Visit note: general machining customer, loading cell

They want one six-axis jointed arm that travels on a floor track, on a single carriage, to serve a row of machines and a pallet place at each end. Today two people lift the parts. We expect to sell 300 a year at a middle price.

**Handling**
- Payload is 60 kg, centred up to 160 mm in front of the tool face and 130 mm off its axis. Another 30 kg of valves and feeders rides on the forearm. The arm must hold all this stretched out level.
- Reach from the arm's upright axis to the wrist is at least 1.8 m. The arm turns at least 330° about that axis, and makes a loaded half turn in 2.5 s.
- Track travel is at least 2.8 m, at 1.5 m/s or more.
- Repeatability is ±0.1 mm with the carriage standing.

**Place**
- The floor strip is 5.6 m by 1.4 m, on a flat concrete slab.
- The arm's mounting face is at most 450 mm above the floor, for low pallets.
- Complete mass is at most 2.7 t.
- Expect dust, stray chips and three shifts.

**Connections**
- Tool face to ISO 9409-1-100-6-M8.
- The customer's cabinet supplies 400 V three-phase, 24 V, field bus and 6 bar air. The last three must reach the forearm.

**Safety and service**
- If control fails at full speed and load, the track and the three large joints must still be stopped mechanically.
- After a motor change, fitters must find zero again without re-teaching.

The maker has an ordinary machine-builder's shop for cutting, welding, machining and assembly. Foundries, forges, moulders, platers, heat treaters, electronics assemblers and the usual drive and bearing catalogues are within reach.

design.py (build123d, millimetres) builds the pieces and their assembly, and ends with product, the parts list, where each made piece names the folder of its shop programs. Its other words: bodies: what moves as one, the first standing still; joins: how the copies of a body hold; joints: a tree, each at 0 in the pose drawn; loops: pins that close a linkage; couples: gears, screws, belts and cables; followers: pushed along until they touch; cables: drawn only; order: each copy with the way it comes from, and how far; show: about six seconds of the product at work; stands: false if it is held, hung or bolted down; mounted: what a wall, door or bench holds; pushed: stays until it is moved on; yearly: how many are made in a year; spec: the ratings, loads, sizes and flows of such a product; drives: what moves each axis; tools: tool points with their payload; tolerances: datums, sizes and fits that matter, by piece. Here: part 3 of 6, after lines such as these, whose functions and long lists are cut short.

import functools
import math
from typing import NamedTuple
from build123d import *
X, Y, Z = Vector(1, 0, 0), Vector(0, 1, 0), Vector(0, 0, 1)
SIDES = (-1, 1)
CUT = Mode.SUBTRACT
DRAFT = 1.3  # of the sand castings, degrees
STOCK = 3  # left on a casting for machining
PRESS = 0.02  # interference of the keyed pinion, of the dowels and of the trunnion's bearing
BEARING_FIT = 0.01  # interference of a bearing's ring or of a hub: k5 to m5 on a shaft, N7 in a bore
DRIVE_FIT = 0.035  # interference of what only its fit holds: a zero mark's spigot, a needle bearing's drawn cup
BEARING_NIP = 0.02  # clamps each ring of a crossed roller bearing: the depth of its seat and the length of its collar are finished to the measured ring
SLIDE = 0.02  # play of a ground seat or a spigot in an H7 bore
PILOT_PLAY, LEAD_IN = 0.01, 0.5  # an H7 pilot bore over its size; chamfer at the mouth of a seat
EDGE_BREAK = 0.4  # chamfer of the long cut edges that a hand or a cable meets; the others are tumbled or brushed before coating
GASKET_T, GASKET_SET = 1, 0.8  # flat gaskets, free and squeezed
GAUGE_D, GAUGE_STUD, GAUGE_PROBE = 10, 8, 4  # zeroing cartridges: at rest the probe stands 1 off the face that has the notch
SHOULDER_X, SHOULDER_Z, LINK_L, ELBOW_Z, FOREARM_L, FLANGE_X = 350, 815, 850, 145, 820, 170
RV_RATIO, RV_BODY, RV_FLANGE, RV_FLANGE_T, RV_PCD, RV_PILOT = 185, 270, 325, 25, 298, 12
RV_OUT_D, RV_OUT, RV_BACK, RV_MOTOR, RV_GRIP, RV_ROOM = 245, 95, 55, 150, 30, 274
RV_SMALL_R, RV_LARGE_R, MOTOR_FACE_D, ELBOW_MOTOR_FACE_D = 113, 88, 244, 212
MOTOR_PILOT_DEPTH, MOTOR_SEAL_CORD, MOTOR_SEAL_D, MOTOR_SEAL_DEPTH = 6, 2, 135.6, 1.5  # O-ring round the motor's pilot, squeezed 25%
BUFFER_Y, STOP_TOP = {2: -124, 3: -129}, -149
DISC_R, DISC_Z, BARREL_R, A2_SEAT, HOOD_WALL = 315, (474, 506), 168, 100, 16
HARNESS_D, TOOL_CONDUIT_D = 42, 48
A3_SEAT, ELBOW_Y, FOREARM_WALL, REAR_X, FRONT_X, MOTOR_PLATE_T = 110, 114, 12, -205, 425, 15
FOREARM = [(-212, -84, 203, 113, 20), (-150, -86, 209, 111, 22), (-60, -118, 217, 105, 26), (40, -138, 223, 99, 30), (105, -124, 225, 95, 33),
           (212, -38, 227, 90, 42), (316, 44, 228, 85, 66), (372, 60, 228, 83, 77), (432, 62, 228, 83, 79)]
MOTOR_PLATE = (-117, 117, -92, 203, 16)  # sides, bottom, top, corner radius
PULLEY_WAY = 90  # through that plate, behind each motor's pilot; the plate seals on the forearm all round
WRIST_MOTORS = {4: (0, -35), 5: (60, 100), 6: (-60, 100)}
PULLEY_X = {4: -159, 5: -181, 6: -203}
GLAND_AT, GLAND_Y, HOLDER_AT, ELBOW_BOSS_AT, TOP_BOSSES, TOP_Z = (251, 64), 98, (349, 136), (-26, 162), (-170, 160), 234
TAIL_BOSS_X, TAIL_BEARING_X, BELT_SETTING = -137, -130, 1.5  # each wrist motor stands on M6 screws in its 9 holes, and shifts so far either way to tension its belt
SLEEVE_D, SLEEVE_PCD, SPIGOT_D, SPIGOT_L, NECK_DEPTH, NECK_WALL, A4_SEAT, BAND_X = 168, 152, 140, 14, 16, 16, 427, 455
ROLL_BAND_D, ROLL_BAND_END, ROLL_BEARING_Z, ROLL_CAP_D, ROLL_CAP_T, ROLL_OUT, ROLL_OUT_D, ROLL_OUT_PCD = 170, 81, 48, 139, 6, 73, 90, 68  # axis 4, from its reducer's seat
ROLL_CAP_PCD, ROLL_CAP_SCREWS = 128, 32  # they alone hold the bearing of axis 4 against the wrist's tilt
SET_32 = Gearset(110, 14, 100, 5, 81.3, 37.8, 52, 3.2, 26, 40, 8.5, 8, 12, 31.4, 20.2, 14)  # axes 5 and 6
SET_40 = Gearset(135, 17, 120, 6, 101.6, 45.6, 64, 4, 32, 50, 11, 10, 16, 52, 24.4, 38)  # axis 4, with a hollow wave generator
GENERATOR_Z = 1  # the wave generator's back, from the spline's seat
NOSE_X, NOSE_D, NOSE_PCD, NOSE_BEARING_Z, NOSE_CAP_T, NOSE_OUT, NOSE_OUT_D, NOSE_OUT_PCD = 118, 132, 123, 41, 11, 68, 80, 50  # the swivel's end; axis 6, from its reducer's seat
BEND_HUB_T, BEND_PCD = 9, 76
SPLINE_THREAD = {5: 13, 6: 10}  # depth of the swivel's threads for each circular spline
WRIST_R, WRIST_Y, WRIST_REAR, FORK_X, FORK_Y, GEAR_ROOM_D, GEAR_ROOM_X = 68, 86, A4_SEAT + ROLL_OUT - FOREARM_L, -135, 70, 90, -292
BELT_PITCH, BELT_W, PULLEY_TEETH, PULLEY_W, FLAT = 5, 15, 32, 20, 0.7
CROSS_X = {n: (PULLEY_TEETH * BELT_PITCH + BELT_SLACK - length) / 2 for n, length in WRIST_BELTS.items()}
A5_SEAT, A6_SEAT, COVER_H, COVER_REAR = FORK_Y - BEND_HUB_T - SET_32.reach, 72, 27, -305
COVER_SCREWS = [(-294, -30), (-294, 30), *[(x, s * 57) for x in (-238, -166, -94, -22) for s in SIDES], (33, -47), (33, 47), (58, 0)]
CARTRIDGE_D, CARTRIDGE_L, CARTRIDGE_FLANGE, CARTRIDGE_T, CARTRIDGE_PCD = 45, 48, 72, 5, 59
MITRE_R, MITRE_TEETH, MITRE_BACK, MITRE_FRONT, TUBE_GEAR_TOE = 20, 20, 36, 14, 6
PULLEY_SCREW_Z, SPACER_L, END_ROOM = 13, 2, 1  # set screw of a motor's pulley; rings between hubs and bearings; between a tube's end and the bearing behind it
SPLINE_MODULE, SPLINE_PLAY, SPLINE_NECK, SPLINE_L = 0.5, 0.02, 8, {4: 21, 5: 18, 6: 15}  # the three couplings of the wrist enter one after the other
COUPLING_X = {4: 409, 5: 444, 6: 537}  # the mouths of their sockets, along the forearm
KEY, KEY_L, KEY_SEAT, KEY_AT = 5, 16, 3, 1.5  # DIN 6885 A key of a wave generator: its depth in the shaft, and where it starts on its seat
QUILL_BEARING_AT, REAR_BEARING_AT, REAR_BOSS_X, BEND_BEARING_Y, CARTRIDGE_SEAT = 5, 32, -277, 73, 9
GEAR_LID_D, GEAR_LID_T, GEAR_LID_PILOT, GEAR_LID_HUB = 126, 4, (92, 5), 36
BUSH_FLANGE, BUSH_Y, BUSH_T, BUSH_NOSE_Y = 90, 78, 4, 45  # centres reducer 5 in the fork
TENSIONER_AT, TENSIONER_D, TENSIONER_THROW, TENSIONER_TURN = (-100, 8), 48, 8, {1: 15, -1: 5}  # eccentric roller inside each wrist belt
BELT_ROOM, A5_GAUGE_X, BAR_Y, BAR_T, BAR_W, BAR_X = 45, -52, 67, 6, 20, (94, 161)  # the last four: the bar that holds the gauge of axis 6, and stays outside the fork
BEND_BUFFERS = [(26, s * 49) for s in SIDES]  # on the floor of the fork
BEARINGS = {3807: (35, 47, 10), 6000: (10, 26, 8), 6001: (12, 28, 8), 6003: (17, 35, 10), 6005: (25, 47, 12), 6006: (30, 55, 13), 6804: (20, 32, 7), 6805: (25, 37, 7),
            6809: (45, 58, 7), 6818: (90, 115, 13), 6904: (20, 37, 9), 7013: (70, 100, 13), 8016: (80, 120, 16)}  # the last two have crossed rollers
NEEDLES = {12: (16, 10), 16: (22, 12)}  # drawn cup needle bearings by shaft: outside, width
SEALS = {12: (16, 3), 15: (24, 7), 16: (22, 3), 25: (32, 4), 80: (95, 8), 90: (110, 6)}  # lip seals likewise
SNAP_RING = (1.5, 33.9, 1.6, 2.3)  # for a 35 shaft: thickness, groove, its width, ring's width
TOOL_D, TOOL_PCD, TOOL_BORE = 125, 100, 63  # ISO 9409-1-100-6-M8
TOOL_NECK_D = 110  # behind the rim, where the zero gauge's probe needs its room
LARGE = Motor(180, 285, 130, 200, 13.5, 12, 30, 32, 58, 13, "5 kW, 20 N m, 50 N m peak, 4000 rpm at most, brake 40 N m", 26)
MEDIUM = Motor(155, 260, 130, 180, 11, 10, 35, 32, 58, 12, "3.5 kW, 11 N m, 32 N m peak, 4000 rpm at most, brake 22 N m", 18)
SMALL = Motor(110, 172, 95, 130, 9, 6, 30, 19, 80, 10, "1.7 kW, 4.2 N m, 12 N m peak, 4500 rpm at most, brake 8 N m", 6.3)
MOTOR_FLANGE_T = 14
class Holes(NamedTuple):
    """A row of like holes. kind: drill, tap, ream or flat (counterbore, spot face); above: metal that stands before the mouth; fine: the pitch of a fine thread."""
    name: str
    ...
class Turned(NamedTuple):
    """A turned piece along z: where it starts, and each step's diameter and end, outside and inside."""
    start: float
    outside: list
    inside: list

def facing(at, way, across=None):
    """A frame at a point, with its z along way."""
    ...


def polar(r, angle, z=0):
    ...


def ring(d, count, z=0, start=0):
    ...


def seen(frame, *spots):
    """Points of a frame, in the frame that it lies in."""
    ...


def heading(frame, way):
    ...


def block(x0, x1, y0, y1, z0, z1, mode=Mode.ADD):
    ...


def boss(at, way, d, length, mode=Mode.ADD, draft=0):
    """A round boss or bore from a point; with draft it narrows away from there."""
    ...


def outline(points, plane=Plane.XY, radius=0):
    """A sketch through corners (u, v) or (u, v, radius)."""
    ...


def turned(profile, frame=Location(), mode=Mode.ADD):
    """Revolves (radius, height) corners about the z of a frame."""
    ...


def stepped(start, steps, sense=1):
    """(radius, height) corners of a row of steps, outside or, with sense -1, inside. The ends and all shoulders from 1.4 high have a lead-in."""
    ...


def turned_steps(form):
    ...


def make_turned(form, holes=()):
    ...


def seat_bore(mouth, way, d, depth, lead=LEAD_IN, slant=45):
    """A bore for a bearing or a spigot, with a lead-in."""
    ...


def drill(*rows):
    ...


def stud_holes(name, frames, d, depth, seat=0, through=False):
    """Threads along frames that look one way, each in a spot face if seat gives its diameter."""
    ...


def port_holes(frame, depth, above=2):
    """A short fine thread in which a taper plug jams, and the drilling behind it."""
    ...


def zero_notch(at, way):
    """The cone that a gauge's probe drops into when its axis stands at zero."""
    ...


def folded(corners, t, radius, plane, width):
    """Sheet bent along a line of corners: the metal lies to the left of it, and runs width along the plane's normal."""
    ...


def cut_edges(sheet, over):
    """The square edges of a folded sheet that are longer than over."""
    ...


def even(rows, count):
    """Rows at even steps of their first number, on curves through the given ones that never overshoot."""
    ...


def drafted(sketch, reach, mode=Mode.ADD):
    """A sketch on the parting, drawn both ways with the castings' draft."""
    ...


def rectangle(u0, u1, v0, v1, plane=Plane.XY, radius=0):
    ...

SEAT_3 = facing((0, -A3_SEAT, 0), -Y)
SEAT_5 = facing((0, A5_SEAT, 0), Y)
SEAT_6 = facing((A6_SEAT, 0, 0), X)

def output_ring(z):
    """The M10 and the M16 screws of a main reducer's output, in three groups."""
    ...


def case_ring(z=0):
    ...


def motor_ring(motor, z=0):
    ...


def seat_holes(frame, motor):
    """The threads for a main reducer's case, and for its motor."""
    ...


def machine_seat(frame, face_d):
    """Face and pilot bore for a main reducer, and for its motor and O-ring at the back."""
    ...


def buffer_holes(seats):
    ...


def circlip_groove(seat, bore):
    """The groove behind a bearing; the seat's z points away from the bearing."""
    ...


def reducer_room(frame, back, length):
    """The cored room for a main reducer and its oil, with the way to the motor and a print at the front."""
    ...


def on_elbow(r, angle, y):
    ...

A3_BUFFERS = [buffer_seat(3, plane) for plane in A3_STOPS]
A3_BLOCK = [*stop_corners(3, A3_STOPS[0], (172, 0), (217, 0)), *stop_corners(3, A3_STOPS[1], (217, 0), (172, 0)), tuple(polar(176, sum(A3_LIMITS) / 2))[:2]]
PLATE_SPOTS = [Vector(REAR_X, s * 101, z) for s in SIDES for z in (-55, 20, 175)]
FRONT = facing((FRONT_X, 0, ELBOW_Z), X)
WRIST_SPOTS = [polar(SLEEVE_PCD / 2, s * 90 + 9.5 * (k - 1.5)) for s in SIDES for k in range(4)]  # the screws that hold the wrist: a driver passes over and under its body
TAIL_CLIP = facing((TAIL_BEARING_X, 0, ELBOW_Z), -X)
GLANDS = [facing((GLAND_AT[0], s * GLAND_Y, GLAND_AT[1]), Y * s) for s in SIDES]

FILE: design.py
GLAND_SPOTS = ring(60, 2, 0, 40)
HOLDER = facing((HOLDER_AT[0], -90, HOLDER_AT[1]), -Y, Vector(1, 0, -0.15))
ACCESS_CAP = facing((-172, -106, 107), -Y)
ELBOW_PLUGS = [facing(on_elbow(169, a, y), on_elbow(1, a, 0), Y) for a, y in ((-90, -62), (-135, -88))]  # drain and filler
FOREARM_SIDE_HOLDS = [Vector(x, 0, z) for x, z in ((-90, 182), (300, 168), (225, 115), (-179, -38))]
FOREARM_END_HOLDS = [Vector(FRONT_X - NECK_DEPTH, s * y, ELBOW_Z + z) for s in SIDES for y, z in ((30, 32), (44, 12))]
FOREARM_FIRST_HOLES = [*[Holes("load threads", [p + Y * s * 112 for p in FOREARM_SIDE_HOLDS], Y * -s, 8, 55, "tap", above=1) for s in SIDES],  # for an extra load
                       Holes("vents", FOREARM_END_HOLDS, -X, 8.5, NECK_WALL + 1)]  # both also hold the casting on the mill
GLAND_HOLES = [[Holes("harness way", [f.position], heading(f, -Z), 38, 34, "flat"), Holes("gland screws", seen(f, *GLAND_SPOTS), heading(f, -Z), 5, 11, "tap", False)] for f in GLANDS]
FOREARM_HOLES = {  # by the side that they look to
    "-Y": [*stud_holes("holder", [HOLDER], 10, 26, 36, True), *GLAND_HOLES[0],
           Holes("cap seat", [ACCESS_CAP.position], Y, 50, 0, "flat", above=8), Holes("belt gauge hole", [ACCESS_CAP.position], Y, 36, 20, "flat")],
    "+Y": GLAND_HOLES[1],
    "-X": [Holes("motor plate screws", PLATE_SPOTS, X, 8, 18, "tap", False)],
    "+X": [Holes("wrist screws", seen(FRONT, *WRIST_SPOTS), -X, 6, 16, "tap", False)],
    "round": [*stud_holes("bracket", [Pos(x, 0, TOP_Z) for x in TOP_BOSSES], 8, 14), *[row for f in ELBOW_PLUGS for row in port_holes(f, 40, 3)], *buffer_holes(A3_BUFFERS)]}


def forearm_section(x, z0, z1, half, radius):
    """A rounded box whose top and bottom fall away from the parting."""
    fall = half * math.tan(math.radians(DRAFT + 0.5))
    corners = [(0, z0), (half, z0 + fall, radius), (half, z1 - fall, radius), (0, z1), (-half, z1 - fall, radius), (-half, z0 + fall, radius)]
    return outline(corners, Plane.YZ.offset(x))


@functools.cache
def forearm_body():
    with BuildPart() as arm:
        loft([forearm_section(*row) for row in even(FOREARM, 18)])
        drafted(rectangle(REAR_X - 5, FRONT_X + 5, -300, 300, Plane.XZ), 130, Mode.INTERSECT)
        turned([(0, -ELBOW_Y), (BARREL_R - 2, -ELBOW_Y, 22), (BARREL_R + 4, 0), (BARREL_R + 1, A3_SEAT + STOCK, 3), (0, A3_SEAT + STOCK)], facing((0, 0, 0), -Y))
        extrude(outline(A3_BLOCK, Plane.XZ, 6), amount=-STOP_TOP, taper=DRAFT)  # the stop block, with a buffer on each flank
        for s in SIDES:
            boss((GLAND_AT[0], 0, GLAND_AT[1]), Y * s, 80, GLAND_Y + 2, draft=1.5)
        boss((HOLDER_AT[0], 0, HOLDER_AT[1]), -Y, 38, 92, draft=1.5)
        boss((ELBOW_BOSS_AT[0], 0, ELBOW_BOSS_AT[1]), -Y, 62, A3_SEAT - 2, draft=1.5)
        for x in TOP_BOSSES:
            drafted(rectangle(x - 17, x + 17, 195, TOP_Z, Plane.XZ, 3), 17)
    return arm.part


@functools.cache
def forearm_cores():
    """The hollow with its prints at both ends, and the rooms of reducer 3 and its motor."""
    wall, seat = FOREARM_WALL, -A3_SEAT
    rows = [(x, z0 + 1.25 * wall, z1 - wall, half - wall, max(r - 1.15 * wall, 8)) for x, z0, z1, half, r in even(FOREARM, 18)]
    with BuildPart() as hollow:
        loft([forearm_section(*row) for row in rows])
        block(REAR_X + 28, FRONT_X - NECK_DEPTH - NECK_WALL, -200, 200, -300, 300, Mode.INTERSECT)
        turned([(0, -38), (156, -38), (154, ELBOW_Y - wall, 10), (0, ELBOW_Y - wall)], facing((0, 0, 0), Y))  # the barrel's back is no thicker than its wall
        turned([(0, -130), (122, -130), (122, -10), (62, -10), (62, 38), (151, 38, 10), (151, 72), (166, 78), (166, 130), (0, 130)], facing((0, 0, 0), -Y), CUT)
        boss((TAIL_BOSS_X, 0, ELBOW_Z), X, 78, 26, CUT)  # boss of the tail bearing, and its web
        block(TAIL_BOSS_X, TAIL_BOSS_X + 26, -14, 14, ELBOW_Z, 260, CUT)
        boss((TAIL_BOSS_X - 5, 0, ELBOW_Z), X, 49, 36)
        extrude(forearm_section(REAR_X - 60, -67, 183, 90, 18), amount=95, dir=X)
        turned([(0, -45), (28, -45), (28, -NECK_DEPTH), (SPIGOT_D / 2 - STOCK, -NECK_DEPTH), (SPIGOT_D / 2 - STOCK, 60), (0, 63)], FRONT)
        drafted(rectangle(REAR_X - 55, 600, -300, 300, Plane.XZ), 130, Mode.INTERSECT)
    with BuildPart() as rooms:
        reducer_room(SEAT_3, RV_BACK + 3, 50)
        turned([(0, -STOCK - RV_MOTOR), (109, -STOCK - RV_MOTOR), (111, -215), (108, -265), (0, -265)], SEAT_3)
    return hollow.part, rooms.part


def make_forearm():
    with BuildPart() as arm:
        add(forearm_body())
        for core in forearm_cores():
            add(core, mode=CUT)
        machine_seat(SEAT_3, 2 * BARREL_R + 8)
        boss(seen(SEAT_3, (0, 0, -RV_MOTOR))[0], Y, ELBOW_MOTOR_FACE_D, STOCK + 1, CUT)
        block(REAR_X - 10, REAR_X, -130, 130, -100, 220, CUT)
        boss(FRONT.position, X, 200, 10, CUT)
        seat_bore(FRONT.position, -X, SPIGOT_D + PILOT_PLAY, SPIGOT_L + 1)
        seat_bore((TAIL_BOSS_X, 0, ELBOW_Z), X, BEARINGS[6006][1], TAIL_BEARING_X + BEARINGS[6006][2] - TAIL_BOSS_X, 1)
        circlip_groove(TAIL_CLIP, BEARINGS[6006][1])
        for f in GLANDS:
            boss(f.position, heading(f, Z), 80, 4, CUT)
        drill(*seat_holes(SEAT_3, MEDIUM), *FOREARM_FIRST_HOLES, *[row for rows in FOREARM_HOLES.values() for row in rows])
    return arm.part


MOTOR_SEATS = {n: facing((REAR_X - MOTOR_PLATE_T, y, z), X, Y if n == 4 else Z) for n, (y, z) in WRIST_MOTORS.items()}
MOTOR_PLATE_FIRST = [Holes("screws", PLATE_SPOTS, -X, 9, MOTOR_PLATE_T),
                     Holes("screw heads", [p - X * MOTOR_PLATE_T for p in PLATE_SPOTS], X, 15, 8.5, "flat")]
MOTOR_PLATE_HOLES = [Holes("motor screws", [p for f in MOTOR_SEATS.values() for p in seen(f, *motor_ring(SMALL))], X, SMALL.bolt, MOTOR_PLATE_T, "tap")]


def make_motor_plate():
    with BuildPart() as plate:
        extrude(rectangle(*MOTOR_PLATE[:4], Plane.YZ.offset(REAR_X), MOTOR_PLATE[4]), amount=-MOTOR_PLATE_T)
        for f in MOTOR_SEATS.values():
            boss(f.position, X, SMALL.pilot + 2 * BELT_SETTING, MOTOR_PILOT_DEPTH, CUT)
            boss(f.position, X, PULLEY_WAY, MOTOR_PLATE_T, CUT)
        drill(*MOTOR_PLATE_FIRST, *MOTOR_PLATE_HOLES)
    return plate.part


TOOL_COUPLINGS = [facing((-203, y, TOP_Z + 22), X) for y in (-24, 0, 24)]  # air, field bus and 24 V


def make_supply_bracket(dressed=True):
    """A channel on the forearm where the tool lines end."""
    with BuildPart() as bracket:
        folded([(-42, TOP_Z + 36), (-42, TOP_Z), (42, TOP_Z), (42, TOP_Z + 56)], 2, 2, Plane.YZ.offset(-200), 405)
        folded([(-205, TOP_Z + 36), (-205, TOP_Z), (-190, TOP_Z)], 2, 2, Plane.XZ.offset(-37), 74)
        block(8, 205, -42, -37, TOP_Z, TOP_Z + 60, CUT)
        block(-205, 100, 37, 42, TOP_Z, TOP_Z + 60, CUT)
        if dressed:
            chamfer(cut_edges(bracket.part, 2), EDGE_BREAK)
        drill(Holes("screws", [(x, 0, TOP_Z) for x in TOP_BOSSES], Z, 9, 2), Holes("couplings", [f.position for f in TOOL_COUPLINGS], -X, 16.2, 2))
    return bracket.part


def make_gland(kind):
    """Flanged conduit end, or the box from which the forearm's motor leads start."""
    with BuildPart() as gland:
        boss((0, 0, 0), Z, 74, 5)
        if kind == "conduit":
            turned([(0, 0), (24, 0), (24, 14), (28, 16), (28, 34, 4), (0, 34)])
            boss((0, 0, 0), Z, HARNESS_D, 34, CUT)
        else:
            boss((0, 0, 0), Z, 42, 14)
            extrude(outline([(-70, -62), (6, -62), (-6, 0), (-44, 40), (-70, 40)], Plane.XY.offset(14), 6), amount=48)
        drill(Holes("screws", GLAND_SPOTS, Z, 5.5, 5), Holes("heads", [p + Z * 5 for p in GLAND_SPOTS], Z, 10, 70, "flat"))
    return gland.part


def make_cap():
    with BuildPart() as cap:
        turned([(0, -9), (17, -9), (18.05, -7), (18.05, 0), (24.5, 0), (24.5, 5, 2), (0, 6)])
    return cap.part


# ---------------------------------------------------------------- wrist

def spline_ring(gears, z=0):
    return ring(gears.circle, 12, z, 15)


def boss_ring(gears, z):
    return ring(gears.boss_circle, 8, z, 22.5)


def corner_seal(d):
    """The recess for an O-ring round a pilot."""
    return d + MOTOR_SEAL_D - LARGE.pilot


def output_hub(gears, size, bearing_z, end, inside):
    """Centres a flexspline, and carries the inner ring of a crossed roller bearing against a shoulder."""
    bore = BEARINGS[size][0]
    return Turned(gears.reach - 3, [(gears.bore - SLIDE, gears.reach), (bore + 9, bearing_z), (bore - PILOT_PLAY, end)], inside)


def output_collar(size, bearing_z, end, d):
    """Clamps that ring, runs in the lip seal, and centres what is screwed to the hub."""
    bore, _, width = BEARINGS[size]
    return Turned(bearing_z + width - BEARING_NIP, [(d - SLIDE, end)], [(bore + PILOT_PLAY, end)])


SLEEVE_BACK, SLEEVE_FRONT, STUB_BEARING_Z = FRONT_X - A4_SEAT, BAND_X - A4_SEAT, -12
ROLL_CAP_Z, ROLL_SCREW_Z, ROLL_CLIP = ROLL_BEARING_Z + BEARINGS[8016][2], ROLL_BAND_END - 7, facing(Z * STUB_BEARING_Z, -Z)
HOUSING_SPOTS = [polar(SLEEVE_PCD / 2, half + s * a) for half in (0, 180) for s in SIDES for a in (20, 50)]  # these screws keep the wrist together when it is off the arm
HOUSING_SCREWS, ROLL_SCREWS = [p + Z * (SLEEVE_BACK + 7) for p in HOUSING_SPOTS], [p + Z * ROLL_SCREW_Z for p in WRIST_SPOTS]
ROLL_CAP_SPOTS, A4_GAUGE = ring(ROLL_CAP_PCD, ROLL_CAP_SCREWS, ROLL_CAP_Z, 180 / ROLL_CAP_SCREWS), facing((WRIST_R + 14, 0, ROLL_OUT + 1), X)  # the gauge stands on the far side
SLEEVE = Turned(SLEEVE_BACK - SPIGOT_L, [(SPIGOT_D - SLIDE, SLEEVE_BACK), (SLEEVE_D, SLEEVE_FRONT)],
                [(BEARINGS[3807][1], STUB_BEARING_Z + BEARINGS[3807][2]), (44, 0), (SET_40.outside + PILOT_PLAY, SLEEVE_FRONT - MOTOR_SEAL_DEPTH), (corner_seal(SET_40.outside), SLEEVE_FRONT)])
SLEEVE_HOLES = [Holes("wrist screws", [p + Z * SLEEVE_FRONT for p in WRIST_SPOTS], -Z, 6.6, SLEEVE_FRONT - SLEEVE_BACK),
                Holes("screw heads", HOUSING_SCREWS, Z, 10.5, 0, "flat", above=7), Holes("housing screws", HOUSING_SCREWS, Z, 6.6, SLEEVE_FRONT - SLEEVE_BACK - 7),
                Holes("reducer screws", spline_ring(SET_40), -Z, SET_40.bolt, -SLEEVE.start, "tap")]
ROLL_HOUSING = Turned(SLEEVE_FRONT - 4, [(SET_40.outside - SLIDE, SLEEVE_FRONT), (ROLL_BAND_D, ROLL_BAND_END)],
                      [(110, ROLL_BEARING_Z + BEARING_NIP), (BEARINGS[8016][1], ROLL_CAP_Z), (ROLL_CAP_D + PILOT_PLAY, ROLL_BAND_END)])
ROLL_HOUSING_HOLES = [Holes("screw heads", ROLL_SCREWS, -Z, 10.5, 0, "flat", above=ROLL_BAND_END - ROLL_SCREW_Z), Holes("screws", ROLL_SCREWS, -Z, 6.6, ROLL_SCREW_Z - SLEEVE_FRONT),
                      Holes("housing screws", [p + Z * SLEEVE_FRONT for p in HOUSING_SPOTS], Z, 6, 14, "tap", False),
                      Holes("cap screws", ROLL_CAP_SPOTS, -Z, 4, 8, "tap", False), *stud_holes("gauge", [A4_GAUGE], GAUGE_D, 13, 20, True)]
ROLL_CAP = Turned(ROLL_CAP_Z, [(ROLL_CAP_D - SLIDE, ROLL_CAP_Z + ROLL_CAP_T)], [(SEALS[ROLL_OUT_D][0], ROLL_CAP_Z + ROLL_CAP_T)])
ROLL_CAP_HOLES = [Holes("screws", [p + Z * ROLL_CAP_T for p in ROLL_CAP_SPOTS], -Z, 4.5, ROLL_CAP_T, sink=9)]
ROLL_HUB, ROLL_COLLAR = output_hub(SET_40, 8016, ROLL_BEARING_Z, ROLL_OUT, [(27, ROLL_OUT)]), output_collar(8016, ROLL_BEARING_Z, ROLL_OUT, ROLL_OUT_D)
ROLL_HUB_HOLES = [Holes("flexspline screws", boss_ring(SET_40, SET_40.reach), Z, SET_40.boss_bolt, 15, "tap", False), Holes("body screws", ring(ROLL_OUT_PCD, 12, ROLL_OUT), -Z, 6, 14, "tap", False)]


def make_sleeve():
    """The back of the wrist: it carries the circular spline of axis 4 and the bearing of its input."""
    with BuildPart() as sleeve:
        turned_steps(SLEEVE)
        circlip_groove(ROLL_CLIP, BEARINGS[3807][1])
        drill(*SLEEVE_HOLES)
    return sleeve.part


def make_roll_housing():
    """The band in front of the forearm's neck; it holds the crossed roller bearing of axis 4."""
    return make_turned(ROLL_HOUSING, ROLL_HOUSING_HOLES)


def make_roll_cap():
    return make_turned(ROLL_CAP, ROLL_CAP_HOLES)


def make_roll_hub():
    return make_turned(ROLL_HUB, ROLL_HUB_HOLES)


def make_roll_collar():
    return make_turned(ROLL_COLLAR)


CARTRIDGES = [facing((x, s * WRIST_Y, 0), Y * s) for x, s in ((CROSS_X[5], 1), (CROSS_X[6], -1), (0, -1))]
CARTRIDGE_SPOTS = ring(CARTRIDGE_PCD, 4, 0, 45)
LID_SEAT_Y, LID_SEAL_D, LID_PILOT_DEPTH = GEAR_LID_D / 2 + 2, corner_seal(GEAR_LID_PILOT[0]), 12
LID_RING = [Vector(FORK_X, p.X, p.Y) for p in ring(112, 4, 0, 45)]
BEND_BUFFER_SPOTS = [Vector(FORK_X, y, z) for y, z in BEND_BUFFERS]
REAR = facing((WRIST_REAR, 0, 0), X)
REAR_CLIP, A4_GRIP = facing((WRIST_REAR + QUILL_BEARING_AT, 0, 0), -X), GEAR_ROOM_X - 2 - WRIST_REAR
QUILL_STEP = QUILL_BEARING_AT + BEARINGS[6805][2] + END_ROOM
QUILL_SEATS = [(REAR.position, BEARINGS[6805][1], QUILL_STEP), (REAR.position + X * QUILL_STEP, BEARINGS[6804][1], REAR_BEARING_AT + BEARINGS[6804][2] - QUILL_STEP)]  # mouth, bore, depth
BEND_CLIP = facing((0, BEND_BEARING_Y + BEARINGS[6003][2], 0), Y)
TENSIONERS = {s: facing((TENSIONER_AT[0], s * WRIST_Y, TENSIONER_AT[1]), Y * s, on_elbow(1, TENSIONER_TURN[s], 0)) for s in SIDES}
A4_SCREWS = seen(REAR, *ring(ROLL_OUT_PCD, 12, A4_GRIP))
A5_SCREWS = seen(SEAT_5, *ring(BEND_PCD, 12, BUSH_Y - A5_SEAT))
A5_GAUGE, WRIST_PLUGS = facing((A5_GAUGE_X, 2 - WRIST_Y, 0), -Y), [facing((-198, 0, s * WRIST_R), Z * s) for s in SIDES]  # the gear room's drain, and its filler
WRIST_SIDE_HOLES = {s: [Holes("cover screws", [(x, s * WRIST_Y, z) for x, z in COVER_SCREWS], Y * -s, 5, 10, "tap", False),
                        Holes("cartridge screws", seen(CARTRIDGES[s < 0] * Pos(0, 0, -CARTRIDGE_T), *CARTRIDGE_SPOTS), Y * -s, 4, 9, "tap", False),
                        Holes("tensioner screw", [TENSIONERS[s].position], Y * -s, 8, WRIST_Y - FORK_Y, "tap")]
                    for s in SIDES}
WRIST_SIDE_HOLES[-1] += [Holes("trunnion screws", seen(CARTRIDGES[2] * Pos(0, 0, -CARTRIDGE_T), *CARTRIDGE_SPOTS), Y, 4, WRIST_Y - CARTRIDGE_T - FORK_Y, "tap"),
                         *stud_holes("gauge", [A5_GAUGE], GAUGE_D, WRIST_Y - FORK_Y - 2, 22, True)]
WRIST_SIDE_HOLES[1] += [Holes("output screws", A5_SCREWS, -Y, 5.5, BUSH_Y - FORK_Y)]
WRIST_END_HOLES = [Holes("output screw seats", A4_SCREWS, -X, 13, 0, "flat", above=3), Holes("output screws", A4_SCREWS, -X, 6.6, A4_GRIP),
                   Holes("lid screws and buffers", LID_RING + BEND_BUFFER_SPOTS, -X, 4, 10, "tap", False), zero_notch((A4_SEAT + A4_GAUGE.position.Z - FOREARM_L, WRIST_R - 2, 0), -Y),
                   *[row for f in WRIST_PLUGS for row in port_holes(f, WRIST_R - GEAR_ROOM_D / 2 + 1)]]


def wrist_casting():
    """A fork with round ends, parted on its middle plane."""
    with BuildPart() as body:
        with BuildSketch(Plane.XZ):
            Circle(WRIST_R)
            add(outline([(0, -WRIST_R), (0, WRIST_R), (COVER_REAR, WRIST_R, 30), (COVER_REAR - 1.5, 0), (COVER_REAR, -WRIST_R, 30)]))
        extrude(amount=WRIST_Y + 10, both=True)
        boss((WRIST_REAR - 10, 0, 0), X, 2 * WRIST_R - 4, 60)
        side = WRIST_Y + STOCK + 1
        drafted(outline([(WRIST_REAR - 2 - STOCK - 1, -side), (100, -side), (100, side), (WRIST_REAR - 2 - STOCK - 1, side)]), WRIST_R + 1, Mode.INTERSECT)
        for s in SIDES:
            gap = rectangle(FORK_X + STOCK + 1, 120, -FORK_Y - 2, FORK_Y + 2, radius=6)
            extrude(gap, amount=s * (WRIST_R + 1), taper=-DRAFT, mode=CUT)
        for s, r in zip(SIDES, (38, 46)):  # bosses for the trunnion's shim and the bend hub
            turned([(0, FORK_Y - STOCK - 1), (r, FORK_Y - 2), (r + 2, FORK_Y + 6), (0, FORK_Y + 6)], facing((0, 0, 0), Y * s))
    return body.part


def wrist_core():
    with BuildPart() as core:
        r = GEAR_ROOM_D / 2
        turned([(0, WRIST_REAR - 42), (13, WRIST_REAR - 40), (13, REAR_BOSS_X), (22, REAR_BOSS_X), (24, GEAR_ROOM_X), (r, GEAR_ROOM_X), (r, FORK_X - 12), (r - 2, FORK_X - 8),
                (r - 2, FORK_X + 50), (0, FORK_X + 52)], facing((0, 0, 0), X))
    return core.part


def make_wrist_body():
    with BuildPart() as body:
        add(wrist_casting())
        add(wrist_core(), mode=CUT)
        for s in SIDES:
            block(-400, 100, s * WRIST_Y, s * (WRIST_Y + 10), -100, 100, CUT)
        block(-50, 50, -FORK_Y, FORK_Y, -50, 50, CUT)
        block(FORK_X, FORK_X + 10, -LID_SEAT_Y, LID_SEAT_Y, -80, 80, CUT)
        boss((WRIST_REAR - 2, 0, 0), -X, 150, 10, CUT)
        cheeks, rear = body.faces().filter_by(Plane.XZ).sort_by(Axis.Y), body.faces().sort_by(Axis.X)[0]
        chamfer([edge for face in (cheeks[0], cheeks[-1], rear) for edge in face.outer_wire().edges()], EDGE_BREAK)
        boss((FORK_X, 0, 0), -X, LID_SEAL_D, MOTOR_SEAL_DEPTH, CUT)
        seat_bore((FORK_X - MOTOR_SEAL_DEPTH, 0, 0), -X, GEAR_LID_PILOT[0], LID_PILOT_DEPTH)
        seat_bore(REAR.position - X * 2, X, ROLL_OUT_D, 2)
        for mouth, d, depth in QUILL_SEATS:
            seat_bore(mouth, X, d, depth)
        boss(REAR.position, X, 29, REAR_BOSS_X - WRIST_REAR + 1, CUT)
        circlip_groove(REAR_CLIP, BEARINGS[6805][1])
        boss((0, BUSH_Y, 0), Y, BUSH_FLANGE + 1, WRIST_Y, CUT)
        seat_bore((0, BUSH_Y, 0), -Y, CARTRIDGE_D, BUSH_Y)  # in line with the trunnion's seat
        for f in CARTRIDGES:
            boss(f.position, heading(f, -Z), CARTRIDGE_FLANGE + 1, CARTRIDGE_T, CUT)
            seat_bore(seen(f, Z * -CARTRIDGE_T)[0], heading(f, -Z), CARTRIDGE_D, CARTRIDGE_L + 2 - CARTRIDGE_T)
        drill(*WRIST_SIDE_HOLES[1], *WRIST_SIDE_HOLES[-1], *WRIST_END_HOLES)
    return body.part


LID, LID_BEARING, LID_CAP_T, LID_BORE = facing((FORK_X, 0, 0), X), CROSS_X[6] + MITRE_BACK + SPACER_L - FORK_X, 4, BEARINGS[6000][1] - BEARING_FIT
GEAR_LID = Turned(LID_BEARING, [(GEAR_LID_HUB, -GEAR_LID_PILOT[1]), (GEAR_LID_PILOT[0] - SLIDE, 0), (GEAR_LID_D, GEAR_LID_T)],
                  [(LID_BORE, LID_BEARING + BEARINGS[6000][2]), (22, GEAR_LID_T - LID_CAP_T), (LID_BORE, GEAR_LID_T)])
LID_SCREW_HOLES = [Holes("screws and buffers", seen(LID.inverse(), *LID_RING, *BEND_BUFFER_SPOTS), Z, 4.5, GEAR_LID_T)]


def make_gear_lid():
    """Shuts the gear room, and locates the flange quill by a bearing close behind its gear."""
    return make_turned(GEAR_LID, LID_SCREW_HOLES)


BUSH, BUSH_END = facing((0, BUSH_Y, 0), Y), WRIST_Y + 0.5 - BUSH_Y
BEND_BUSH = Turned(BUSH_NOSE_Y - BUSH_Y, [(SET_32.bore - SLIDE, FORK_Y + 0.3 - BUSH_Y), (CARTRIDGE_D - SLIDE, 0), (BUSH_FLANGE, BUSH_T), (46, BUSH_END)],
                   [(NEEDLES[16][0] - DRIVE_FIT, BEND_BEARING_Y - BUSH_Y), (BEARINGS[6003][1], BUSH_END)])
BUSH_HOLES = [Holes("screws", ring(BEND_PCD, 12, BUSH_T), -Z, 5.5, BUSH_T)]
BEND_HUB_END = SET_32.reach + BEND_HUB_T
BEND_HUB = Turned(BEND_HUB_END - 2 - BEARINGS[6818][2], [(BEARINGS[6818][0] + BEARING_FIT, BEND_HUB_END - 2), (BEARINGS[6818][0] + 6, BEND_HUB_END)],
                  [(86, SET_32.reach - 1.5), (SET_32.boss + PILOT_PLAY, SET_32.reach), (SET_32.bore, BEND_HUB_END)])
BEND_HUB_HOLES = [Holes("flexspline screws", boss_ring(SET_32, BEND_HUB_END), -Z, SET_32.boss_bolt, BEND_HUB_T, "tap"), Holes("cheek screws", ring(BEND_PCD, 12, BEND_HUB_END), -Z, 5, BEND_HUB_T + 1.5, "tap")]


def make_bend_bush():
    """Passes through the cheek and the bend hub into the cup of reducer 5, and holds both bearings and the seal of that reducer's input."""
    with BuildPart() as bush:
        turned_steps(BEND_BUSH)
        circlip_groove(BUSH.inverse() * BEND_CLIP, BEARINGS[6003][1])
        drill(*BUSH_HOLES)
    return bush.part


def make_bend_hub():
    """Holds the flexspline of axis 5 to the cheek, and carries the swivel's larger bearing."""
    return make_turned(BEND_HUB, BEND_HUB_HOLES)


COVER_SEAT, COVER_RING_X = 9, -60
COVER_HOLES = [Holes("screw heads", [(x, y, COVER_SEAT) for x, y in COVER_SCREWS], -Z, 13, 0, "flat", above=COVER_H - COVER_SEAT),
               Holes("screws", [(x, y, COVER_SEAT) for x, y in COVER_SCREWS], -Z, 5.5, COVER_SEAT)]


def cover_rim(z, inset):
    r = WRIST_R - inset
    return outline([(COVER_REAR + inset, -r, 30 - inset / 2), (r, -r, r - 0.5), (r, r, r - 0.5), (COVER_REAR + inset, r, 30 - inset / 2)], Plane.XY.offset(z))


def cover_casting():
    with BuildPart() as cover:
        loft([cover_rim(-2, 0), cover_rim(8, 0.6)])
        loft([cover_rim(8, 0.6), cover_rim(19, 6), cover_rim(COVER_H, 22)])
        turned([(19, COVER_H + 1), (20.5, COVER_H - 1.2), (22.5, COVER_H - 1.2), (24, COVER_H + 1)], Pos(COVER_RING_X, 0, 0), CUT)
        turned([(0, COVER_H + 1), (0, COVER_H - 1.2), (2, COVER_H - 1.2), (3.5, COVER_H + 1)], Pos(COVER_RING_X, 0, 0), CUT)
    return cover.part


def belt_room(z):
    return rectangle(CROSS_X[5] - 39, BELT_ROOM + 1, -BELT_ROOM, BELT_ROOM, Plane.XY.offset(z), BELT_ROOM - 1)


def cover_core():
    with BuildPart() as core:
        extrude(belt_room(-2), amount=COVER_H - 2.5, taper=3)
        extrude(belt_room(-2), amount=-30, taper=3)
    return core.part


def make_cover_gasket():
    with BuildPart() as gasket:
        extrude(cover_rim(0, 0.5), amount=GASKET_T)
        extrude(belt_room(0), amount=GASKET_T, mode=CUT)
        drill(Holes("screws", COVER_SCREWS, Z, 5.5, GASKET_T))
    return gasket.part


def make_wrist_cover():
    """A crowned cover over one belt, with a scallop at each screw."""
    with BuildPart() as cover:
        add(cover_casting())
        add(cover_core(), mode=CUT)
        block(-400, 100, -100, 100, -5, 0, CUT)
        drill(*COVER_HOLES)
    return cover.part


SWIVEL_Y, STUB_BEARING_X, GEAR_WAY = FORK_Y - 2, 56, 44
SWIVEL_STEP = SWIVEL_Y - BEARINGS[6818][2]
SWIVEL_SEATS = {"bend bearing": (Y * SWIVEL_Y, BEARINGS[6818][1], BEARINGS[6818][2]), "spline 5": (Y * SWIVEL_STEP, SET_32.outside + PILOT_PLAY, SWIVEL_STEP - A5_SEAT),  # mouth, bore, depth
                "trunnion bearing": (Y * -SWIVEL_Y, BEARINGS[6809][1] - PRESS, BEARINGS[6809][2]),
                "spline 6": (X * (NOSE_X - MOTOR_SEAL_DEPTH), SET_32.outside + PILOT_PLAY, NOSE_X - MOTOR_SEAL_DEPTH - A6_SEAT),
                "stub's bearing": (X * A6_SEAT, BEARINGS[6005][1], A6_SEAT - STUB_BEARING_X)}
STUB_CLIP = facing((STUB_BEARING_X + BEARINGS[6005][2], 0, 0), X)
SWIVEL_HOLES = [Holes("reducer screws", seen(f, *spline_ring(SET_32)), heading(f, -Z), SET_32.bolt, SPLINE_THREAD[n], "tap", False) for n, f in ((5, SEAT_5), (6, SEAT_6))]
NOSE_Z, NOSE_CAP_Z = NOSE_X - A6_SEAT, NOSE_BEARING_Z + BEARINGS[7013][2]
NOSE_THREADS = Holes("housing screws", seen(SEAT_6, *ring(NOSE_PCD, 12, NOSE_Z, 15)), -X, 5, 13, "tap", False)
NIPPLE_AT, NOSE_MESH = Vector(58, -30, -52), Vector(17, -17, 0)
GREASE_NIPPLE, RELIEF_PLUG = facing(NIPPLE_AT, NIPPLE_AT - NOSE_MESH), facing((-WRIST_R, 0, 0), -X)  # grease goes in at the mitre gears' mesh, and out at the back
SWIVEL_LAST_HOLES = [Holes("nipple's seat", [NIPPLE_AT], heading(GREASE_NIPPLE, -Z), 21, 0, "flat", above=26), *stud_holes("grease nipple", [GREASE_NIPPLE], 10, 10),
                     Holes("grease way", [NIPPLE_AT], heading(GREASE_NIPPLE, -Z), 4, 54), *port_holes(RELIEF_PLUG, 36)]
BAR_SPOTS, A6_GAUGE = [Vector(BAR_X[0] + x, BAR_Y + BAR_T, 0) for x in (7, 18)], facing((A6_SEAT + NOSE_OUT + 11, BAR_Y + BAR_T, 0), Y)
BAR_FLAT_X = BAR_X[0] - 4
BAR_THREADS = Holes("holder screws", [p - Y * BAR_T for p in BAR_SPOTS], -Y, 4, 8, "tap", False)
BAR_HOLES = [Holes("screws", BAR_SPOTS, -Y, 4.5, BAR_T, sink=9), Holes("gauge", [A6_GAUGE.position], -Y, GAUGE_D, BAR_T, "tap")]
SWIVEL_NOTCH = zero_notch((A5_GAUGE_X, -SWIVEL_Y, 0), Y)


def make_gauge_holder():
    with BuildPart() as bar:
        block(*BAR_X, BAR_Y, BAR_Y + BAR_T, -BAR_W / 2, BAR_W / 2)
        drill(*BAR_HOLES)
    return bar.part


def swivel_casting():
    with BuildPart() as swivel:
        boss((0, -WRIST_Y, 0), Y, 2 * WRIST_R, 2 * WRIST_Y)
        turned([(0, 0), (62, 0), (65, 76), (WRIST_R, 80), (WRIST_R, NOSE_X + 10), (0, NOSE_X + 10)], facing((0, 0, 0), X))
        drafted(rectangle(-80, NOSE_X + STOCK + 1, -SWIVEL_Y - STOCK - 1, SWIVEL_Y + STOCK + 1), WRIST_R + 1, Mode.INTERSECT)
    return swivel.part


def swivel_core():
    with BuildPart() as core:
        r, back = SET_32.outside / 2 - STOCK, A5_SEAT + STOCK
        turned([(0, -110), (25, -108), (25, -40), (34, -32), (34, back), (r, back), (r, 108), (0, 110)], facing((0, 0, 0), Y))
        extrude(rectangle(20, r, -9, 9, Plane.XZ, 8.9), amount=-back)  # opens the thin floor between that room and the nose's
        back = A6_SEAT + STOCK
        turned([(0, 0), (22.5, 0), (22.5, 44), (20, 47), (20, back - 1), (r, back), (r, 158), (0, 160)], facing((0, 0, 0), X))
    return core.part

def make_swivel():
    """Turns between the cheeks; holds reducer 5 in its side and reducer 6 in its nose."""
    with BuildPart() as swivel:
        add(swivel_casting())
        add(swivel_core(), mode=CUT)
        for s in SIDES:
            block(-80, 80, s * SWIVEL_Y, s * 80, -80, 80, CUT)
        boss(X * NOSE_X, X, 150, 10, CUT)
        boss(X * NOSE_X, -X, corner_seal(SET_32.outside), MOTOR_SEAL_DEPTH, CUT)
        for seat in SWIVEL_SEATS.values():
            seat_bore(seat[0], -seat[0].normalized(), *seat[1:])
        block(BAR_FLAT_X, NOSE_X, BAR_Y, WRIST_R, -WRIST_R / 2, WRIST_R / 2, CUT)
        circlip_groove(STUB_CLIP, BEARINGS[6005][1])
        boss((20, 0, 0), X, GEAR_WAY, 40, CUT)
        drill(*SWIVEL_HOLES, NOSE_THREADS, BAR_THREADS, SWIVEL_NOTCH, *SWIVEL_LAST_HOLES)
    return swivel.part


NOSE_SCREWS, NOSE_SEAL_Z = ring(NOSE_PCD, 12, NOSE_CAP_Z + 6, 15), NOSE_CAP_Z + 2.5
FLANGE_HOUSING = Turned(NOSE_BEARING_Z - 4, [(SET_32.outside - SLIDE, NOSE_Z), (NOSE_D + 1, NOSE_CAP_Z)], [(92, NOSE_BEARING_Z + BEARING_NIP), (BEARINGS[7013][1], NOSE_CAP_Z)])
FLANGE_HOUSING_HOLES = [Holes("screws", ring(NOSE_PCD, 12, NOSE_CAP_Z, 15), -Z, 5.5, NOSE_CAP_Z - NOSE_Z)]
FLANGE_CAP = Turned(NOSE_CAP_Z, [(NOSE_D, NOSE_CAP_Z + NOSE_CAP_T)], [(92, NOSE_SEAL_Z), (SEALS[NOSE_OUT_D][0], NOSE_CAP_Z + NOSE_CAP_T)])
FLANGE_CAP_HOLES = [Holes("scallops", NOSE_SCREWS, -Z, 10.5, 0, "flat", above=NOSE_CAP_T - 6), Holes("screws", NOSE_SCREWS, -Z, 5.5, 6)]
FLANGE_HUB = output_hub(SET_32, 7013, NOSE_BEARING_Z, NOSE_OUT, [(NEEDLES[12][0] - DRIVE_FIT, SET_32.reach + 9), (0, NOSE_OUT)])
FLANGE_HUB_HOLES = [Holes("flexspline screws", boss_ring(SET_32, SET_32.reach), Z, SET_32.boss_bolt, 11, "tap", False), Holes("flange screws", ring(NOSE_OUT_PCD, 12, NOSE_OUT), -Z, 5, 10, "tap", False)]
FLANGE_COLLAR = output_collar(7013, NOSE_BEARING_Z, NOSE_OUT, NOSE_OUT_D)


def make_flange_housing():
    """Holds the crossed roller bearing of axis 6, in the bore that centres the circular spline."""
    return make_turned(FLANGE_HOUSING, FLANGE_HOUSING_HOLES)


def make_flange_cap():
    return make_turned(FLANGE_CAP, FLANGE_CAP_HOLES)


def make_flange_hub():
    return make_turned(FLANGE_HUB, FLANGE_HUB_HOLES)


def make_flange_collar():
    return make_turned(FLANGE_COLLAR)


TOOL_T = FLANGE_X - A6_SEAT - NOSE_OUT
TOOL_OUTSIDE = [(TOOL_NECK_D / 2 + 2, -2), (TOOL_NECK_D / 2 + 3, -1), (TOOL_NECK_D / 2 + 3, 7), (TOOL_NECK_D / 2, 7), (TOOL_NECK_D / 2, 15), (TOOL_D / 2, 15), (TOOL_D / 2, TOOL_T - 1), (TOOL_D / 2 - 1, TOOL_T)]
TOOL_FRONT = [(TOOL_BORE / 2 + 0.5, TOOL_T), (TOOL_BORE / 2, TOOL_T - 0.5), (TOOL_BORE / 2, TOOL_T - 7), (0, TOOL_T - 7)]
TOOL_BACK = [(0, 0), (NOSE_OUT_D / 2, 0), (NOSE_OUT_D / 2, -1.5), (NOSE_OUT_D / 2 + 0.5, -2)]
TOOL_SCREWS = ring(NOSE_OUT_PCD, 12, 17)
TOOL_HOLES = [Holes("screw heads", TOOL_SCREWS, -Z, 9.5, 0, "flat", above=TOOL_T - 17), Holes("screws", TOOL_SCREWS, -Z, 5.5, 17),
              Holes("tool threads", ring(TOOL_PCD, 6, TOOL_T, 15), -Z, 8, 11, "tap", False), Holes("tool pin", [polar(TOOL_PCD / 2, 45, TOOL_T)], -Z, 8, 9, "ream", False)]
TOOL_NOTCH = zero_notch((TOOL_NECK_D / 2, 0, A6_GAUGE.position.X - A6_SEAT - NOSE_OUT), -X)


def make_tool_flange():
    with BuildPart() as flange:
        turned(TOOL_OUTSIDE + TOOL_FRONT + TOOL_BACK)
        drill(*TOOL_HOLES, TOOL_NOTCH)
    return flange.part


CARTRIDGE_BORE, CARTRIDGE_SEAL_Z = BEARINGS[6001][1] - BEARING_FIT, BEARINGS[6001][2] + SEALS[15][1] + 1 - CARTRIDGE_L
CARTRIDGE = Turned(-CARTRIDGE_L, [(CARTRIDGE_D - SLIDE, -CARTRIDGE_T), (CARTRIDGE_FLANGE, 0)],
                   [(CARTRIDGE_BORE, BEARINGS[6001][2] - CARTRIDGE_L), (SEALS[15][0], CARTRIDGE_SEAL_Z), (21, -CARTRIDGE_SEAT), (CARTRIDGE_BORE, 0)])
CARTRIDGE_GROOVE = (CARTRIDGE_D - 2 * MOTOR_SEAL_DEPTH, -12, -9)  # of its O-ring: diameter, from, to
CARTRIDGE_HOLES = [Holes("screws", CARTRIDGE_SPOTS, -Z, 4.5, CARTRIDGE_T, sink=9)]


def groove(d, z0, z1):
    turned([(d / 2, z0), (d, z0), (d, z1), (d / 2, z1)], mode=CUT)


def make_cartridge():
    """Holds a cross shaft in two 6001 bearings, with a lip seal between them; the third one is also the swivel's trunnion."""
    with BuildPart() as cartridge:
        turned_steps(CARTRIDGE)
        groove(*CARTRIDGE_GROOVE)
        drill(*CARTRIDGE_HOLES)
    return cartridge.part


FITS = {"hub": BEARING_FIT, "keyed": BEARING_FIT, "seat": BEARING_FIT, "race": -BEARING_FIT}  # the steps of a shaft that are ground


class Shaft(NamedTuple):
    """A stepped shaft along z: where it starts; each step's diameter, end and use; the bore; the same three for a socket in its rear and its front end; grooves; holes.

    A "hub" is pressed onto a flat and a "keyed" one over a key, both toward +x. A "seat" takes a bearing, needles or a seal's lip run on a hardened "race",
    a "spline" slides in the next shaft, and "bar" is left as drawn."""
    start: float
    ends: list
    bore: float = 0
    rear: tuple = ()
    front: tuple = ()
    grooves: tuple = ()
    holes: tuple = ()

    def steps(self, *uses):
        """Diameter, from, to and use of each step, or of those with these uses."""
        starts = [self.start] + [end for _, end, _ in self.ends]
        return [(d, z0, z1, use) for (d, z1, use), z0 in zip(self.ends, starts) if use in uses or not uses]

    def sockets(self):
        """Diameter, mouth, floor and use."""
        return [(socket[0], mouth, *socket[1:]) for socket, mouth in ((self.rear, self.start), (self.front, self.ends[-1][1])) if socket]

    def necks(self):
        """The grooves, and those in which the hob runs out behind a spline."""
        return [*self.grooves, *[(d - 5 * SPLINE_MODULE, *((z1 - SPLINE_NECK, z1) if z0 == self.start else (z0, z0 + SPLINE_NECK))) for d, z0, z1, _ in self.steps("spline")]]

    def key_seat(self):
        """The middle of the keyway's floor."""
        (d, z0, *_), = self.steps("keyed")
        return facing((d / 2 - KEY_SEAT, 0, z0 + KEY_AT + KEY_L / 2), X, Z)


GEAR_5_X, GEAR_6_X = (FOREARM_L + CROSS_X[n] for n in (5, 6))
BELT_Y = WRIST_Y - CARTRIDGE_SEAT + BEARINGS[6001][2] + SPACER_L
QUILL_BEARING_X, REAR_BEARING_X = (A4_SEAT + ROLL_OUT + at for at in (QUILL_BEARING_AT, REAR_BEARING_AT))
QUILL_END_X, ROLL_STUB_END_X, STUB_RING_X = GEAR_5_X - MITRE_FRONT - TUBE_GEAR_TOE - 0.5, A4_SEAT + 29, A4_SEAT + STUB_BEARING_Z
QUILL_NEEDLES_X = QUILL_END_X - SEALS[12][1] - NEEDLES[12][1] - 1
LINE_BEARINGS = {4: (6006, TAIL_BEARING_X), 5: (6904, PULLEY_X[4]), 6: (6001, PULLEY_X[5])}  # the last two are pressed into the pulley before them; under the belts' pull they last 3,000 million turns
LINE_SEAT_ENDS = {n: x + BEARINGS[size][2] for n, (size, x) in LINE_BEARINGS.items()}
SHAFTS = {  # the forearm's three shafts are located at the rear, and plug into the wrist's. The inner one whirls at 3,700 rpm, a third above its top speed
    "outer tube": Shaft(LINE_SEAT_ENDS[5] + END_ROOM, [(30, TAIL_BEARING_X, "hub"), (30, LINE_SEAT_ENDS[4], "seat"), (32, COUPLING_X[4] - SPLINE_NECK, "bar"),
                                                       (30, COUPLING_X[4] + SPLINE_L[4], "spline")], 24),
    "middle tube": Shaft(LINE_SEAT_ENDS[6] + END_ROOM, [(20, PULLEY_X[4], "hub"), (20, LINE_SEAT_ENDS[5], "seat"), (22, COUPLING_X[5] - SPLINE_NECK, "bar"),
                                                        (21, COUPLING_X[5] + SPLINE_L[5], "spline")], 16),
    "inner shaft": Shaft(PULLEY_X[6], [(12, PULLEY_X[6] + PULLEY_W, "hub"), (12, LINE_SEAT_ENDS[6], "seat"), (14, COUPLING_X[6], "bar")], 6,
                         front=(11, COUPLING_X[6] - SPLINE_L[6] - 1.5, "spline")),
    "roll stub": Shaft(COUPLING_X[4], [(35, STUB_RING_X + BEARINGS[3807][2], "seat"), (42, A4_SEAT + GENERATOR_Z, "bar"), (SET_40.shaft, ROLL_STUB_END_X, "keyed")], 27,
                       (30, COUPLING_X[4] + SPLINE_L[4] + 1.5, "spline"), (SEALS[25][0], ROLL_STUB_END_X - SEALS[25][1] - LEAD_IN, "seat"),
                       [(SNAP_RING[1], STUB_RING_X - SNAP_RING[2], STUB_RING_X)]),
    "bend quill": Shaft(COUPLING_X[5], [(25, ROLL_STUB_END_X + 20, "race"), (25, QUILL_BEARING_X + BEARINGS[6805][2], "seat"), (27, REAR_BEARING_X - END_ROOM, "bar"),
                                        (23, REAR_BEARING_X, "turned"), (20, GEAR_5_X - MITRE_BACK, "seat"), (20, QUILL_END_X, "hub")], 15,
                        (21, COUPLING_X[5] + SPLINE_L[5] + 1.5, "spline"), (NEEDLES[12][0] - DRIVE_FIT, QUILL_NEEDLES_X, "seat")),
    "flange quill": Shaft(COUPLING_X[6] - SPLINE_L[6], [(11, COUPLING_X[6] + SPLINE_NECK, "spline"), (12, QUILL_END_X + 2, "race"), (14, GEAR_6_X + MITRE_FRONT, "bar"),
                                                        (12, GEAR_6_X + MITRE_BACK - 0.5, "hub"), (10, FOREARM_L + FORK_X + LID_BEARING + BEARINGS[6000][2], "seat")]),
    "cross shaft": Shaft(MITRE_FRONT, [(12, MITRE_BACK, "hub"), (12, WRIST_Y - CARTRIDGE_L + BEARINGS[6001][2], "seat"), (15, WRIST_Y + CARTRIDGE_SEAL_Z + 2, "race"),
                                       (16, WRIST_Y - CARTRIDGE_SEAT, "bar"), (12, BELT_Y, "seat"), (12, BELT_Y + PULLEY_W, "hub")]),
    "bend stub": Shaft(A5_SEAT + GENERATOR_Z + 0.2, [(SET_32.shaft, A5_SEAT + SET_32.hub_end, "keyed"), (16, BEND_BEARING_Y - 10, "race"), (21, BEND_BEARING_Y, "bar"),
                                                     (17, BELT_Y, "seat"), (12, BELT_Y + PULLEY_W, "hub")],
                       holes=[Holes("end screw", [Z * (A5_SEAT + GENERATOR_Z + 0.2)], Z, 5, 12, "tap", False)]),
    "flange stub": Shaft(MITRE_FRONT, [(12, MITRE_BACK, "hub"), (25, STUB_BEARING_X + BEARINGS[6005][2], "seat"), (30, A6_SEAT + GENERATOR_Z, "bar"),
                                       (SET_32.shaft, A6_SEAT + SET_32.hub_end + 1, "keyed"), (12, A6_SEAT + FLANGE_HUB.start + NEEDLES[12][1] + 1, "race")])}


def shaft_profile(shaft, stock=0):
    """With stock, what is ground is left so much larger."""
    return stepped(shaft.start, [(d + (2 * stock or FITS[use] if use in FITS else 0), end) for d, end, use in shaft.ends])


def spline_teeth(d):
    return round(d / SPLINE_MODULE) - 2


def spline_corners(d, socket=False):
    """An involute spline of 20 degrees that is d over its tips, or its socket. The short flanks are drawn straight"""
    count, m = spline_teeth(d), SPLINE_MODULE
    flank = [(m * (count / 2 + h), m * (math.pi / 4 - h * math.tan(math.radians(20))) + socket * SPLINE_PLAY / 2) for h in ((-1.1, 1.25) if socket else (-1.25, 1))]
    return [tuple(polar(r, 360 * k / count + s * math.degrees(w / (m * count / 2))))[:2] for k in range(count) for s in SIDES for r, w in flank[::-s]]


def socket_profile(d, mouth, floor, use):
    """The bore of a socket, from its mouth; under a spline it runs on, for the chips."""
    way = math.copysign(1, floor - mouth)
    r, floor = (d / 2 - 2 * SPLINE_MODULE, floor + 4 * way) if use == "spline" else (d / 2, floor)
    return [(r + LEAD_IN, mouth), (r, mouth + way * LEAD_IN), (r, floor)]


def make_shaft(name):
    shaft = SHAFTS[name]
    profile = shaft_profile(shaft)
    with BuildPart() as part:
        turned([*profile, (shaft.bore / 2, profile[-1][1]), (shaft.bore / 2, profile[0][1])])
        for d, z0, z1, _ in shaft.steps("hub"):
            block(d / 2 - FLAT, d, -d, d, z0, z1, CUT)
        for d, z0, z1, _ in shaft.steps("spline"):
            with BuildSketch(Plane.XY.offset(z0)):
                Circle(d)
                Polygon(*spline_corners(d), align=None, mode=CUT)
            extrude(amount=z1 - z0, mode=CUT)
        for neck in shaft.necks():
            groove(*neck)
        for d, mouth, floor, use in shaft.sockets():
            bore = socket_profile(d, mouth, floor, use)
            turned([(0, mouth), *bore, (0, bore[-1][1])], mode=CUT)
            if use == "spline":
                extrude(outline(spline_corners(d, True), Plane.XY.offset(mouth)), amount=floor - mouth, mode=CUT)
        if shaft.steps("keyed"):
            with BuildSketch(Plane(shaft.key_seat())):
                SlotOverall(KEY_L, KEY)
            extrude(amount=KEY, mode=CUT)
        drill(*shaft.holes)
    return part.part


def make_roll_stub():
    return make_shaft("roll stub")


def make_bend_quill():
    return make_shaft("bend quill")


def make_flange_quill():
    return make_shaft("flange quill")


def make_outer_tube():
    return make_shaft("outer tube")


def make_middle_tube():
    return make_shaft("middle tube")


def make_inner_shaft():
    return make_shaft("inner shaft")


def make_cross_shaft():
    return make_shaft("cross shaft")


def make_bend_stub():
    return make_shaft("bend stub")


def make_flange_stub():
    return make_shaft("flange stub")


# ---------------------------------------------------------------- motors and reducers, bought

def motor_sockets(motor):
    """Where the power and the resolver lead leave a motor: place, direction, size of the socket."""
    size, way = 12 + motor.side / 13, Vector(0.42, -0.9, 0).normalized()
    return [(Vector(motor.side / 2 + 0.7 * size, 0, -share * motor.length), way, size) for share in (0.6, 0.9)]


def motor_outline(half, scallop, z):
    """A square whose corners are hollowed for the screws."""
    corner = [(half, scallop, 2), (scallop, scallop, 0.08 * half), (scallop, half, 2)]
    turns = ((1, 0), (0, 1), (-1, 0), (0, -1))
    return outline([(c * x - s * y, s * x + c * y, r) for c, s in turns for x, y, r in corner], Plane.XY.offset(z))


def make_motor_housing(motor):
    half, length, scallop = motor.side / 2, motor.length, motor.circle / math.sqrt(8) - max(motor.bolt, 11)
    with BuildPart() as case:
        extrude(rectangle(-half, half, -half, half, radius=0.22 * half), amount=-MOTOR_FLANGE_T)
        boss((0, 0, 0), Z, motor.pilot - SLIDE, 4)
        for z0, z1, inset in ((0.03, 0.3, 0.5), (0.3, 0.31, 2), (0.31, 0.68, 0.5), (0.68, 0.69, 2), (0.69, 0.84, 0.5), (0.84, 1, 0.1 * half)):
            extrude(motor_outline(half - inset, scallop, -z0 * length), amount=(z0 - z1) * length)
        boss((0, 0, -length), -Z, motor.shaft + 12, 0.06 * length)  # cap over the shaft's end
        for at, way, size in motor_sockets(motor):
            boss((half - 12, 0, at.Z), X, size, at.X - half + 12 + 0.55 * size)
            boss(at, way, size - 3, 1.4 * size)
        boss((0, 0, -22), -Z, 0.8 * motor.side, 0.82 * length - 22, CUT)
        boss((0, 0, -0.8 * length), -Z, 0.5 * motor.side, 0.17 * length, CUT)
        boss((0, 0, 5), -Z, motor.shaft + 6.1, length + 5, CUT)
        drill(Holes("screws", motor_ring(motor), -Z, motor.hole, MOTOR_FLANGE_T))
    return case.part


def make_motor_insert(motor, outer, inner, z0, z1):
    """A ring inside a motor, in shares of its side and its length: stator, brake or resolver."""
    r0, r1 = inner * motor.side / 2, outer * motor.side / 2
    with BuildPart() as part:
        turned([(r0, -z0 * motor.length), (r1, -z0 * motor.length), (r1, -z1 * motor.length), (r0, -z1 * motor.length)])
    return part.part


ROTOR_THREAD = Holes("shaft end", [Z * LARGE.reach], -Z, 12, 28, "tap")


def make_motor_rotor(motor):
    r, journal, magnets, length = (motor.shaft + (BEARING_FIT if motor is SMALL else -SLIDE)) / 2, motor.shaft / 2 + 3, 0.25 * motor.side - 0.6, motor.length
    with BuildPart() as rotor:
        turned([(0, motor.reach), (r - 1, motor.reach), (r, motor.reach - 1), (r, 3), (journal, 3), (journal, -0.2 * length), (magnets, -0.2 * length),
                (magnets, -0.58 * length), (journal, -0.58 * length), (journal, -0.99 * length), (0, -0.99 * length)])
        if motor is SMALL:
            block(motor.shaft / 2 - FLAT, r + 1, -r, r, PULLEY_X[6] - REAR_X + MOTOR_PLATE_T, motor.reach, CUT)
        else:
            block(0, r + 3, -4.99, 4.99, 14, motor.reach - 3)  # key
            drill(ROTOR_THREAD)
    return rotor.part


RV_THREADS = [Holes("output", spots, -Z, d, 2 * d, "tap") for spots, d in zip(output_ring(RV_OUT), (10, 16))]
RV_PORT = port_holes(Pos(0, 0, RV_OUT), RV_OUT - 40, 0)
RV_THREADS += RV_PORT[:1]
RV_SEAL_Z, RV_SEAL_CORD = -6, 3
RV_RACE = (14, 8)  # place and depth of the output bearing


def race(r, top, bearing, low, play=0):
    """A round face, from top to low, with the vee in which a bearing runs."""
    z, depth = bearing
    return [(r + play, top), (r + play, z + depth), (r + play + depth, z), (r + play, z - depth), (r + play, low)]


def make_main_reducer_case():
    r, groove = (RV_BODY - SLIDE) / 2, RV_BODY / 2 - 0.8 * RV_SEAL_CORD
    with BuildPart() as case:
        turned([(26, -RV_BACK), (r - 8, -RV_BACK), (r - 2, 6 - RV_BACK), (r - 2, -RV_PILOT - 1), (r, 1 - RV_PILOT), (r, RV_SEAL_Z - 2), (groove, RV_SEAL_Z - 2),
                (groove, RV_SEAL_Z + 2), (r, RV_SEAL_Z + 2), (r, 0), (RV_FLANGE / 2, 0), (RV_FLANGE / 2, RV_FLANGE_T), (r, RV_FLANGE_T), (r, 38),
                *race(RV_OUT_D / 2, 38, RV_RACE, -40, 0.05), (26, -40)])
        drill(Holes("screws", case_ring(), Z, 13.5, RV_FLANGE_T), zero_notch((0, RV_FLANGE / 2, 20), -Y))
    return case.part
